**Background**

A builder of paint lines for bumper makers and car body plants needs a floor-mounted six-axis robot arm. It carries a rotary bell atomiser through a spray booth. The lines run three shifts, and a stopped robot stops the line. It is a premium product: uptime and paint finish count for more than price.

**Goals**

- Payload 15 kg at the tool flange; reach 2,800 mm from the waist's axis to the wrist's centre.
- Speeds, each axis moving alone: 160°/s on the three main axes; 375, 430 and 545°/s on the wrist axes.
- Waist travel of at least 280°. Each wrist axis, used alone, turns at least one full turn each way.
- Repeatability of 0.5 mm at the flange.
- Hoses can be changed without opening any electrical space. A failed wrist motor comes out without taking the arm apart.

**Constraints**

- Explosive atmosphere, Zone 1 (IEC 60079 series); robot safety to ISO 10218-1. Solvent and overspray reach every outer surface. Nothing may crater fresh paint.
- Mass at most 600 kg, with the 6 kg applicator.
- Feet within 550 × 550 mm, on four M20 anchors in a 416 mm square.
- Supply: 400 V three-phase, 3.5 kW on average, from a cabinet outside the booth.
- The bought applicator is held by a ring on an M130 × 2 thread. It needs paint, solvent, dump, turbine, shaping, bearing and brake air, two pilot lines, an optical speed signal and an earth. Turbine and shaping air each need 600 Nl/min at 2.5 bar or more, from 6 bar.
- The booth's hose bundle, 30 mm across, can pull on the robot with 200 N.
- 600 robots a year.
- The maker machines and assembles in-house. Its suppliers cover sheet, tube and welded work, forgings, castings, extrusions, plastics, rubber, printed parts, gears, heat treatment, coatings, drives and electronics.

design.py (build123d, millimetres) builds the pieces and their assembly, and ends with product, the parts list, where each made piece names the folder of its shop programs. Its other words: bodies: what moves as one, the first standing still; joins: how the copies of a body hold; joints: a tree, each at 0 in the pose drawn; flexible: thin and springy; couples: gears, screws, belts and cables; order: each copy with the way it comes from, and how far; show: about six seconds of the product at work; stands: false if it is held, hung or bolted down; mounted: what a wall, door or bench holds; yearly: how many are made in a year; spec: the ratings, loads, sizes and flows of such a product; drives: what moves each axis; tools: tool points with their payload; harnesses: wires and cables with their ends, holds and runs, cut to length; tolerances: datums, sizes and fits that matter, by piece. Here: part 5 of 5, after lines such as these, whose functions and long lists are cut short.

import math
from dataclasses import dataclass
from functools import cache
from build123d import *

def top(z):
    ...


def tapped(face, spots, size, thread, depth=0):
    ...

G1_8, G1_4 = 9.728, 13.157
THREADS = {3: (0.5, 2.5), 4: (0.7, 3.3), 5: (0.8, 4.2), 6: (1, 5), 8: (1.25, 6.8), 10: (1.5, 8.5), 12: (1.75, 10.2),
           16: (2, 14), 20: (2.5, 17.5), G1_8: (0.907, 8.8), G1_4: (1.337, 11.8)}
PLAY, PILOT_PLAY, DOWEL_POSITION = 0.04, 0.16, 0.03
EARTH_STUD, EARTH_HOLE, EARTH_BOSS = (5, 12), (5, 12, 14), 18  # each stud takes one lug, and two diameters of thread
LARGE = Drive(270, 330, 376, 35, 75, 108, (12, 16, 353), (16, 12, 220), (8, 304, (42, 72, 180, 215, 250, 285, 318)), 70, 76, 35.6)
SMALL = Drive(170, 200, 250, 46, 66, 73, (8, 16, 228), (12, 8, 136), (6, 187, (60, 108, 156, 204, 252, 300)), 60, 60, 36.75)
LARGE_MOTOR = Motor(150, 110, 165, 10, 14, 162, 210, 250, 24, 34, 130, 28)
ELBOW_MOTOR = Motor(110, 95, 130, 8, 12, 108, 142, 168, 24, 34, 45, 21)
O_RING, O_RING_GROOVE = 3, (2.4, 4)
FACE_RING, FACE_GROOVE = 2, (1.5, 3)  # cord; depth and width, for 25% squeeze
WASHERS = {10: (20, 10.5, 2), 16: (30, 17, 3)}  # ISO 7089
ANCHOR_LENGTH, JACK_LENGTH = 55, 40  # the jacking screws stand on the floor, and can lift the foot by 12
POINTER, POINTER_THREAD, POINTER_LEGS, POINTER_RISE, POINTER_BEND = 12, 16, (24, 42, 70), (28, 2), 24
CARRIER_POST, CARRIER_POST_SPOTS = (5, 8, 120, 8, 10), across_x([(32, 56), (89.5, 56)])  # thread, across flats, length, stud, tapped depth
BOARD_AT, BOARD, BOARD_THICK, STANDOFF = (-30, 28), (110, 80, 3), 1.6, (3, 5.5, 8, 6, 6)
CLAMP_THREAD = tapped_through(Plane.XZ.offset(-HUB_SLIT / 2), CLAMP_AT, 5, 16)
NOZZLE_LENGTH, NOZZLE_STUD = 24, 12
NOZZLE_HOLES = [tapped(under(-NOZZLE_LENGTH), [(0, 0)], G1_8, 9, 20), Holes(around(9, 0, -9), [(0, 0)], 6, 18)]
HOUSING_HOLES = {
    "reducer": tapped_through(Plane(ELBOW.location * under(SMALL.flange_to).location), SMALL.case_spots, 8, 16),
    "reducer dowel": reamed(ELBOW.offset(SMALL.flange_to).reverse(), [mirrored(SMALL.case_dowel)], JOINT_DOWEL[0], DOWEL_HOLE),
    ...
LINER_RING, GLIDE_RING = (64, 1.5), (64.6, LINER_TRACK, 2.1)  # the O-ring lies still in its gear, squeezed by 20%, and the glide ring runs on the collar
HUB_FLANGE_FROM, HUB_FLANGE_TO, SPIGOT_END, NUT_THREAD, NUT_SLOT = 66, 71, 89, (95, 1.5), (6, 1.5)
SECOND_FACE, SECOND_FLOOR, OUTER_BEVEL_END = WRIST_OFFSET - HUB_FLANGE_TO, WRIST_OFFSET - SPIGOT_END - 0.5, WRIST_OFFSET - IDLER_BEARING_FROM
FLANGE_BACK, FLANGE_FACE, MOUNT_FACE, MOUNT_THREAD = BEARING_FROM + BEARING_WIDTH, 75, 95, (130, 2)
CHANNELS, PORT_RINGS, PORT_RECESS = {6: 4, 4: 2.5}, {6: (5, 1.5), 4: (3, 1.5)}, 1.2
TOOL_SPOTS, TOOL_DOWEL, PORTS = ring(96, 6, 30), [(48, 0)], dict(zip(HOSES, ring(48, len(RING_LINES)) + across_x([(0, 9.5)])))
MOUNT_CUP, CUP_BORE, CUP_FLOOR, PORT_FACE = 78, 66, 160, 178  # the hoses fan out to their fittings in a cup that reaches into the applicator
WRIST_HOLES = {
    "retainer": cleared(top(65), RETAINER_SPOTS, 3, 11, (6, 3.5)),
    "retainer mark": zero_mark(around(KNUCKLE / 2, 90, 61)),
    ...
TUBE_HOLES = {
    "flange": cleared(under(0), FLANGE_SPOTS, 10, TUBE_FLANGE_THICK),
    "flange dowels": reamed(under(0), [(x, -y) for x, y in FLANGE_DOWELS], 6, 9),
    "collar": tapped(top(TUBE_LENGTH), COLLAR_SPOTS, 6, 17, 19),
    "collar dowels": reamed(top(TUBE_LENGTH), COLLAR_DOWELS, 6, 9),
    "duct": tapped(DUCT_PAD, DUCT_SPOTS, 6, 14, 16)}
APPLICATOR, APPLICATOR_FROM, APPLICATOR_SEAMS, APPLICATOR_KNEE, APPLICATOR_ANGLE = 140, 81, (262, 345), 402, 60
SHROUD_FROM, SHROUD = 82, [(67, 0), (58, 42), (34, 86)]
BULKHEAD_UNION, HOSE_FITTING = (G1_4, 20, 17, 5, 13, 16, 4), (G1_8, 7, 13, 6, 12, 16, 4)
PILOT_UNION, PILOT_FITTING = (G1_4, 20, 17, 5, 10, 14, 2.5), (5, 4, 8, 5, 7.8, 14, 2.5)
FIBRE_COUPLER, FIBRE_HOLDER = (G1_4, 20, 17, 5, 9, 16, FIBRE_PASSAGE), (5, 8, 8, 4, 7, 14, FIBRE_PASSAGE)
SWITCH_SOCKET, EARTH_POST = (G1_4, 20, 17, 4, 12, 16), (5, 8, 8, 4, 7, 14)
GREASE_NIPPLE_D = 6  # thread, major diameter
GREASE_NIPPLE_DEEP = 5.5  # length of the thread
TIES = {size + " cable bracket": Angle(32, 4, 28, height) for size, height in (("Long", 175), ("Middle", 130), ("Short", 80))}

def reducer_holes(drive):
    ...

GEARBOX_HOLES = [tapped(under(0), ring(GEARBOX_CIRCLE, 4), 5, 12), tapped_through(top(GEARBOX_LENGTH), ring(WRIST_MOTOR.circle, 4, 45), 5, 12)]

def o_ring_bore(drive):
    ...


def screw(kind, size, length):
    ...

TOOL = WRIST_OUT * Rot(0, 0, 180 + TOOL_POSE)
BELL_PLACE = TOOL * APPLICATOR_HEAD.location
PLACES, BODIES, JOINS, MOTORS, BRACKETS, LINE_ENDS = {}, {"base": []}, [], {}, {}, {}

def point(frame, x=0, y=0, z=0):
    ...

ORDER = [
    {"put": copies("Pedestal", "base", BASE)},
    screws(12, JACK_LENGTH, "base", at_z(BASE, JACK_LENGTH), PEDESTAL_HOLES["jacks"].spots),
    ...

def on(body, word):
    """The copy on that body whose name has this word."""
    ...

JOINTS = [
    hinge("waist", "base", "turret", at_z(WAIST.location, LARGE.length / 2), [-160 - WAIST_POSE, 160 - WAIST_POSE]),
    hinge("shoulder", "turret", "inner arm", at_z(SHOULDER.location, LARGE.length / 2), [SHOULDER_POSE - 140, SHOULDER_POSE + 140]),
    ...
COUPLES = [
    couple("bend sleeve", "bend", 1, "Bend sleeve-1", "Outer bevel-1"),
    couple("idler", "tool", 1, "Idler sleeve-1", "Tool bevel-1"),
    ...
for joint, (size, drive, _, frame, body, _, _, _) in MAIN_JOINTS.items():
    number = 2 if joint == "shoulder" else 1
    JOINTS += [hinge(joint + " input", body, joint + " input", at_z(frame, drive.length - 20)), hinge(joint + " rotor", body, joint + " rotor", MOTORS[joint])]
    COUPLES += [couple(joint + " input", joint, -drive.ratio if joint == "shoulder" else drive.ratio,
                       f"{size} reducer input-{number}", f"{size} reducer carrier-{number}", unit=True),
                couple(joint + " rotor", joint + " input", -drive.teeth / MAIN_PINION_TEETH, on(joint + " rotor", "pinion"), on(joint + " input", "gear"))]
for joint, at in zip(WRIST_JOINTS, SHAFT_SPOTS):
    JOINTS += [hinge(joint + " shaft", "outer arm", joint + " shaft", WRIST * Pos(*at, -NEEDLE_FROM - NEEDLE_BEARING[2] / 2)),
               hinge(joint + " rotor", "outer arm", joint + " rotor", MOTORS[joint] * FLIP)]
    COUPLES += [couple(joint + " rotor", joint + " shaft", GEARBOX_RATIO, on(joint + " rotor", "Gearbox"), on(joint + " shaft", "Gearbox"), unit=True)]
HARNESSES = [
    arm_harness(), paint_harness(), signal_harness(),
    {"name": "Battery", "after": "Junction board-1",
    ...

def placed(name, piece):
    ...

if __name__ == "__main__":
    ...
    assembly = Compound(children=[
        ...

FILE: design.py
        *placed("Set screw M5x6", screw("ISO4026", 5, 6)),  # Set screw M5x6
    ])


def made(material, finish, *names, **more):
    return {name: {"folder": name.lower().replace(" ", "_"), "material": material, "finish": finish, **more} for name in names}


def bought(name, material, finish, grams, threads=None):
    return {"bought": name, "material": material, "finish": finish, "grams": grams, **({"threads": threads} if threads else {})}


def female(*patterns):
    return [{"male": False, "d": holes.d, "pitch": THREADS[holes.d][0], "from": list(holes.face.from_local_coords(at)), "to": list(holes.face.from_local_coords((*at, -holes.thread)))}
            for holes in patterns for at in holes.spots]


def male(size, length):
    return [{"male": True, "d": size, "pitch": THREADS[size][0], "from": [0, 0, 0], "to": [0, 0, -length]}]


def reducer_pieces(size, drive, name, grams):
    return {f"{size} reducer {part}": bought(name, "steel", "blackened steel" if part == "case" else "ground steel", mass, female(*holes))
            for (part, holes), mass in zip(reducer_holes(drive).items(), grams)}


def motor_pieces(size, name, grams):
    finishes = {"stator": "black paint", "rotor": "ground steel", "brake": "dark grey paint", "encoder": "#c0281e plastic"}
    return {f"{size} motor {part}": bought(name, "steel", finish, mass) for (part, finish), mass in zip(finishes.items(), grams)}


def bearing_pieces(piece, name, grams):
    return {f"{piece} {part} ring": bought(name, "bearing steel", "ground steel", grams / 2) for part in ("outer", "inner")}


def driven(joint, rated, peak, speed, **more):
    rotor = on(joint + " rotor", "motor rotor")
    return {"joint": joint, "by": [rotor.replace("rotor", "stator"), rotor], "rated": rated, "peak": peak, "speed": speed, "brake": True, **more}


def located(*groups):
    """Pairs of dowel holes, reamed H7 in the set-up that cuts their joint face."""
    return {"features": [{"at": [round(v, 3) for v in holes.face.from_local_coords((*spot, -holes.depth / 2))], "d": holes.d, "size": "H7", "position": DOWEL_POSITION}
                         for holes in groups for spot in holes.spots]}


ANCHORS = [name for name in BODIES["base"] if "Anchor screw" in name]
PAINT = "#c3c3b8 paint"
# Cap screws are class 12.9. Every thread, the pointer's too, is set in anaerobic compound, which locks it and seals the holes that
# go through to purge air or grease; the flanges of cable tubes and gearboxes and the wrist's joint faces are sealed with the same
SCREW_KINDS = {"Cap screw": "ISO4762", "Button screw": "ISO7380", "Countersunk screw": "ISO10642", "Set screw": "ISO4026"}
# The applicator slides onto its dowel, and its retaining ring draws it down on the eleven port seals.
RETAINING_THREAD = {"d": MOUNT_THREAD[0], "pitch": MOUNT_THREAD[1], "from": [0, 0, APPLICATOR_FROM], "to": [0, 0, MOUNT_FACE]}
NUT_THREADS = {"d": NUT_THREAD[0], "pitch": NUT_THREAD[1], "from": [0, 0, SPIGOT_END], "to": [0, 0, OUTER_BEVEL_END]}
ATOMISER = "rotary bell atomiser, 60 degree head, air turbine, pilot-operated trigger, dump and wash valves, bell and shroud bonded to its base"
JAW_COUPLING = "backlash-free plug-in jaw coupling size 19 with keyed clamping hubs, 26 Nm, 52 Nm peak"

product = {
    "name": "Six-axis spray painting robot",
    "yearly": 600,
    "pieces": {
        **made("cast iron", PAINT, "Pedestal"),
        **made("aluminium A356", PAINT, "Turret", "Shoulder cover", "Inner arm", "Elbow housing", "Elbow cover", "Outer arm", "First knuckle", "Second knuckle"),
        **made("aluminium A356", "aluminium", "Large gear case", "Elbow gear case"),
        **made("aluminium 6061-T6", PAINT, "Entry plate", "Wrist housing", "Bearing plate", "Roll retainer"),
        **made("aluminium 5052-H32", PAINT, "Bottom plate", "Window cover", "Shoulder cap", "Elbow cap"),
        **made("case-hardening steel 16MnCr5", "steel", "Large centre gear", "Elbow centre gear", "Motor pinion", "Roll gear", "Bend gear", "Tool gear",
               "Roll pinion", "Bend pinion", "Tool pinion", "Inner bevel", "Tool bevel", "Bend sleeve", "Tool sleeve", "Idler sleeve"),
        **made("case-hardening steel 16MnCr5", "steel", "Outer bevel", threads=[{"male": True, **NUT_THREADS}]),
        **made("alloy steel 42CrMo4", "steel", "Large cable tube", "Elbow cable tube", "Roll hub", "Roll clamp ring"),
        **made("alloy steel 42CrMo4", PAINT, "Bend hub"),
        **made("alloy steel 42CrMo4", "steel", "Ring nut", threads=[{"male": False, **NUT_THREADS}]),
        **made("stainless steel 304", "stainless steel", "Large mesh shim", "Small mesh shim"),
        **made("stainless steel 303", "stainless steel", "Tool flange", "Bearing retainer", "Liner collar"),
        **made("aluminium 6061-T6", "aluminium", "Applicator mount", threads=[{"male": True, **RETAINING_THREAD}, *female(WRIST_HOLES["ports"])]),
        **made("aluminium 6061-T6", "aluminium", "Purge nozzle", threads=male(G1_8, -NOZZLE_STUD) + female(NOZZLE_HOLES[0])),
        **made("structural steel S355", "blackened steel", "Shaft tube", "Stop post", "Waist stop post"),
        **made("mild steel S235", PAINT, "Bracket foot", "Bracket bar", "Bracket head", "Bracket stay"),
        **made("alloy steel 42CrMo4", "#d9b80f paint", "Waist pointer", threads=[{"male": True, "d": POINTER, "pitch": THREADS[POINTER][0], "from": [3, 0, 0], "to": [3 - POINTER_THREAD, 0, 0]}]),
        **made("structural steel S355", "zinc steel", *TIES, "Guide bracket"),
        **made("mild steel S235", "zinc steel", "Union bracket", "Socket carrier"),
        **made("acetal (POM)", "white plastic", "Long liner", "Elbow liner", "Idler liner", "Flange liner", "Duct bush", "Duct funnel", "Hose eye", "Hose clamp half"),
        **made("aluminium 6061-T4", PAINT, "Hose duct", "Duct flange"),
        **made("rubber NBR", "black rubber", "Stop buffer", "Waist stop buffer"),
        **made("rubber FKM", "black rubber", "Hose bush", "Bottom gasket", "Entry gasket", "Shoulder gasket", "Elbow gasket", "Shoulder cap gasket", "Elbow cap gasket", "Window gasket"),
        **made("FR4", "green plastic", "Junction board"),
        # No catalogue size: the discs and bearings of a 320 round a bore of 74, half the usual one, so that it fits the neck
        **reducer_pieces("Large", LARGE, "hollow two-stage cycloidal reducer with main bearings, made to order 376 across, 35.6:1, 3136 Nm", (26000, 41000, 2500)),
        **reducer_pieces("Elbow", SMALL, "hollow two-stage cycloidal reducer with main bearings, size 100C, 36.75:1, 980 Nm", (7500, 10000, 2000)),
        **motor_pieces("Large", "AC servo motor 400 V 5 kW, 28 Nm at stall, 4000 rpm, sealed keyed shaft, 24 V brake of 40 Nm, thermal protector read by its absolute encoder", (15500, 6000, 4000, 500)),
        **motor_pieces("Elbow", "AC servo motor 400 V 2.5 kW, 9 Nm at stall, 4000 rpm, sealed keyed shaft, 24 V brake of 14 Nm, thermal protector read by its absolute encoder", (5600, 2200, 1500, 300)),
        **motor_pieces("Wrist", "AC servo motor 400 V 750 W, 2.4 Nm at stall, 5000 rpm, keyed shaft, 24 V brake of 2.5 Nm, thermal protector read by its absolute encoder", (1800, 700, 600, 100)),
        **{f"Gearbox {part}": bought("planetary gearbox size 60, 10:1, 26 Nm, 47 Nm peak, backlash 5 arcmin, sealed, keyed input and output", "steel", "steel", grams, threads)
           for part, grams, threads in (("housing", 560, female(*GEARBOX_HOLES)), ("output", 240, None), ("input", 150, None))},
        **bearing_pieces("Roll bearing", "crossed roller bearing 140 x 156 x 8, 19 kN", 240),
        **bearing_pieces("Wrist bearing", "slim four-point ball bearing K10008XP0, 100 x 116 x 8, 9.4 kN", 116),
        **bearing_pieces("Sleeve bearing", "thin section bearing 70 x 86 x 8, radial, 6.7 kN", 90),
        **bearing_pieces("Tail bearing", "deep groove ball bearing 61813, 65 x 85 x 10, 11.9 kN", 130),
        **{name: bought(JAW_COUPLING, "aluminium", "aluminium", 70, female(CLAMP_THREAD)) for name in ("Keyed hub", "Tube hub")},
        "Coupling spider": bought(JAW_COUPLING, "TPU", "green plastic", 8),
        "Pinion bearing outer ring": {"bought": "BEARING 6902"},
        "Pinion bearing inner ring": {"bought": "BEARING 6902"},
        **{name: bought("caged needle bearing 10 x 14 x 10 in a drawn cup, 4.4 kN", "bearing steel", "ground steel", 2) for name in ("Needle bearing cup", "Needle cage")},
        "Pinion shim": bought("shim ring DIN 988 10 x 16 x 0.5", "spring steel", "steel", 0.5),
        "Large tube seal": bought("rotary shaft seal 70 x 90 x 10, type A, FKM", "rubber", "black rubber", 55),
        "Elbow tube seal": bought("rotary shaft seal 60 x 80 x 10, type A, FKM", "rubber", "black rubber", 48),
        "Roll seal": bought("rotary shaft seal 145 x 157 x 5, slim, FKM", "rubber", "black rubber", 20),
        "Wrist seal": bought("rotary shaft seal 105 x 115 x 4, slim, FKM", "rubber", "black rubber", 10),
        "Tail seal": bought("rotary shaft seal 65 x 80 x 8, type A, FKM", "rubber", "black rubber", 30),
        "Pinion seal": bought("rotary shaft seal 15 x 23 x 3, slim, FKM", "rubber", "black rubber", 1.3),
        "Liner glide ring": {**bought("PTFE glide ring 63.5 x 64.6 x 2.1, for a turning shaft, pressed on by an O-ring", "PTFE", "dark grey plastic", 0.5), "flexible": True},
        **{f"{name} O-ring": {"bought": "ORING {}x{}".format(*size), "material": "rubber FKM"}
           for name, size in (("Liner", LINER_RING), ("Air", PORT_RINGS[6]), ("Pilot", PORT_RINGS[4]))},
        "Port O-ring": {"bought": "ORING {}x{}".format(*PORT_RINGS[6]), "material": "rubber FFKM"},  # it bears the ketones and esters of thinners
        "Large reducer O-ring": {"bought": f"ORING {o_ring_bore(LARGE)}x{O_RING}"},
        "Elbow reducer O-ring": {"bought": f"ORING {o_ring_bore(SMALL)}x{O_RING}"},
        **{f"{name} O-ring": {"bought": f"ORING {part.ring_bore}x{FACE_RING}"}
           for name, part in (("Large case", LARGE), ("Elbow case", SMALL), ("Large flange", LARGE_MOTOR), ("Elbow flange", ELBOW_MOTOR))},
        **{f"Washer M{size}": {"bought": f"ISO7089 M{size}"} for size in WASHERS},
        **{f"Thick washer M{size}": bought(f"thick washer DIN 7349 for M{size}, hardened", "steel", "blackened steel", grams) for size, grams in ((12, 27), (16, 48))},
        "Applicator body": bought(ATOMISER, "acetal", "black plastic", 4000),
        "Applicator ring": bought(ATOMISER, "aluminium", "black paint", 200, [{"male": False, **RETAINING_THREAD}]),
        "Applicator shroud": bought(ATOMISER, "aluminium", "chrome", 1500),
        "Bell cup": bought(ATOMISER, "titanium", "stainless steel", 80),
        "Cable transit": bought("split cable transit frame for a 24B cut-out, Ex eb IIC, IP66, with gasket and three sealing modules that grip the cables", "aluminium", "light grey paint", 330),
        "Power socket": bought("heavy-duty bulkhead connector size 24B with gasket, modular, 42 contacts, 500 V, 13 of them 40 A", "aluminium", "light grey paint", 420),
        "Signal socket": bought("heavy-duty bulkhead connector size 24B with gasket, 24 contacts, 250 V 10 A", "aluminium", "light grey paint", 380),
        "Switch socket": bought("sealed panel connector M12, 4 screw terminals, blue, for intrinsically safe circuits, stud G1/4", "brass", "blue plastic", 20, male(*SWITCH_SOCKET[:2])),
        "Battery box": bought("gas-tight battery box 6 V with lid and gasket, two lithium cells, potted fuse 50 mA and resistor 100 ohm", "aluminium", "light grey paint", 150),
        "Flow switch": bought("purge exhaust valve with flow switch G1/4, 24 V", "aluminium", "aluminium", 90, male(G1_4, 16)),
        "Pressure switch": bought("differential pressure switch G1/4, 0.5 to 10 mbar, 24 V", "brass", "brass", 110, male(G1_4, 10)),
        "Purge regulator": bought("in-line air regulator with purge bypass G1/4, 7 bar", "aluminium", "aluminium", 120, male(G1_4, 24)),
        "Relief valve": bought("relief valve G1/4, 100 mbar", "brass", "brass", 70, male(G1_4, 11)),
        "Bulkhead union": bought("bulkhead push-in fitting G1/4 for 6 mm hose", "stainless steel", "stainless steel", 35, male(G1_4, 20)),
        **{name: bought("push-in fitting G1/8 for 6 mm hose, with a hexagon inside", "stainless steel", "stainless steel", 14, male(G1_8, 7)) for name in ("Hose fitting", "Purge fitting")},
        "Pilot union": bought("bulkhead push-in fitting G1/4 for 4 mm hose", "stainless steel", "stainless steel", 33, male(*PILOT_UNION[:2])),

        "Pilot fitting": bought("push-in fitting M5 for 4 mm hose, with a hexagon inside", "stainless steel", "stainless steel", 4, male(*PILOT_FITTING[:2])),
        "Fibre coupler": bought("bulkhead coupler for 2.2 mm plastic optical fibre, stud G1/4", "brass", "chrome", 30, male(*FIBRE_COUPLER[:2])),
        "Fibre holder": bought("collet holder M5 for 2.2 mm plastic optical fibre", "brass", "chrome", 4, male(*FIBRE_HOLDER[:2])),
        "Eye ring": {**bought("flat-wire snap ring for shaft 50, 48.5 x 54 x 1.5", "spring steel", "steel", 5), "flexible": True},
        "Screw plug": bought("screw plug DIN 908 G1/4", "brass", "brass", 18, male(G1_4, 10)),
        **{name: bought(f"hexagon spacer M{thread} x {length} with stud, brass", "brass", "brass", grams, male(thread, stud) + female(tapped(top(length), [(0, 0)], thread, depth)))
           for name, (thread, _, length, stud, depth), grams in (("Standoff", STANDOFF, 2), ("Carrier post", CARRIER_POST, 56))},
        "Retaining ring": {**bought("flat-wire snap ring for shaft 100, 98 x 107 x 1.2", "spring steel", "steel", 13), "flexible": True},
        "Low key": bought("parallel key DIN 6885-3 A 5 x 3 x 10", "steel", "steel", 1),
        "Grease nipple": bought("grease nipple M6, DIN 71412 A, straight", "zinc steel", "zinc steel", 3.1, male(GREASE_NIPPLE_D, GREASE_NIPPLE_DEEP)),
        "Earth post": bought("earth terminal post M5 with wire clamp", "brass", "brass", 5, male(5, 8)),
        "Parallel key": bought("parallel key DIN 6885 A 5 x 5 x 20", "steel", "steel", 4),
        "Tube key": bought("parallel key DIN 6885-3 A 6 x 4 x 20", "steel", "steel", 3.5),
        **{name: {"bought": name.replace("Dowel", "ISO2338")} for name in PLACES if name.startswith("Dowel")},
        "Anchor screw": {"bought": f"ISO4762 M20x{ANCHOR_LENGTH}", "finish": "blackened steel"},
        "Earth stud": {"bought": "ISO4762 M{}x{}".format(*EARTH_STUD), "finish": "stainless steel"},
        "Earth lock washer": bought("serrated lock washer DIN 6798 A 5.3, for the earth lug", "stainless steel", "stainless steel", 0.3),
        "Pipe clamp half": bought("half of a pipe clamp DIN 3015-1, group 4, for 30 mm", "PP", "black plastic", 18),
        "Pipe clamp cover": bought("cover plate for a pipe clamp DIN 3015-1, group 4", "steel", "blackened steel", 40),
        "Anchor washer": {"bought": "ISO7089 M20"},
        **{name: {"bought": name.replace(kind, standard), "finish": "blackened steel" if kind == "Cap screw" else "stainless steel"}
           for name in PLACES for kind, standard in SCREW_KINDS.items() if name.startswith(kind)}},
    "bodies": BODIES,
    "joins": JOINS,
    "joints": JOINTS,
    "couples": COUPLES,
    # Rated torque is the motor's at stall times the ratio (135, 135, 110 and 49) at 85% efficiency, or less where a reducer or the wrist's
    # bevel gears bear less; these also set the peak. The tool's motor turns with the roll as well as with the bend
    "drives": [driven("waist", 3136, 7840, 160), driven("shoulder", 3136, 7840, 160), driven("elbow", 840, 2450, 160),
               driven("roll", 100, 190, 375), driven("bend", 95, 180, 430, **{"with": "roll"}), driven("tool", 40, 80, 545, **{"with": "bend"})],
    "tools": [{"on": "Tool flange-1", "at": point(TOOL, z=FLANGE_FACE), "payload_kg": 15}],
    "tolerances": {"Elbow housing": located(HOUSING_HOLES["dowels"]),
                   "Outer arm": located(TUBE_HOLES["flange dowels"], TUBE_HOLES["collar dowels"]),
                   "Bearing plate": located(WRIST_HOLES["plate dowels"]),
                   "Wrist housing": located(WRIST_HOLES["collar dowels"])},
    "harnesses": HARNESSES,
    "order": ORDER,  # the earth studs are tightened only when the loom is in
    "show": [{"move": {"waist": -38, "shoulder": -12, "elbow": 2, "roll": 35, "bend": 25, "tool": -45}, "seconds": 1.3},
             {"move": {"waist": 32, "shoulder": -12, "elbow": 2, "roll": -35, "bend": -70, "tool": 60, "bell": 3600}, "seconds": 1.6},
             {"move": {"waist": 32, "shoulder": 6, "elbow": -26, "roll": -20, "bend": -50, "tool": 40, "bell": 5400}, "seconds": 0.7},
             {"move": {"waist": -38, "shoulder": 6, "elbow": -26, "roll": 30, "bend": 20, "tool": -40, "bell": 9000}, "seconds": 1.6},
             {"move": {"waist": 0, "shoulder": 0, "elbow": 0, "roll": 0, "bend": 0, "tool": 0, "bell": 10800}, "seconds": 1.1}],
    "stands": False,
    "mounted": ["Pedestal-1", *ANCHORS],
    "spec": {"grams": 536000,
             "volts": 400, "watts": 3500,
             "flows": [{"of": "paint", "bar": 6, "in": point(TOOL, *PORTS["paint"], CUP_FLOOR - HOSE_FITTING[5] + 1.5), "out": point(BELL_PLACE, z=SHROUD[1][1]), "bore": 1.5}],
             "loads": [{"on": "Tool flange-1", "newtons": 150, "way": [0, 0, -1], "at": point(TOOL, z=FLANGE_FACE)}]}}
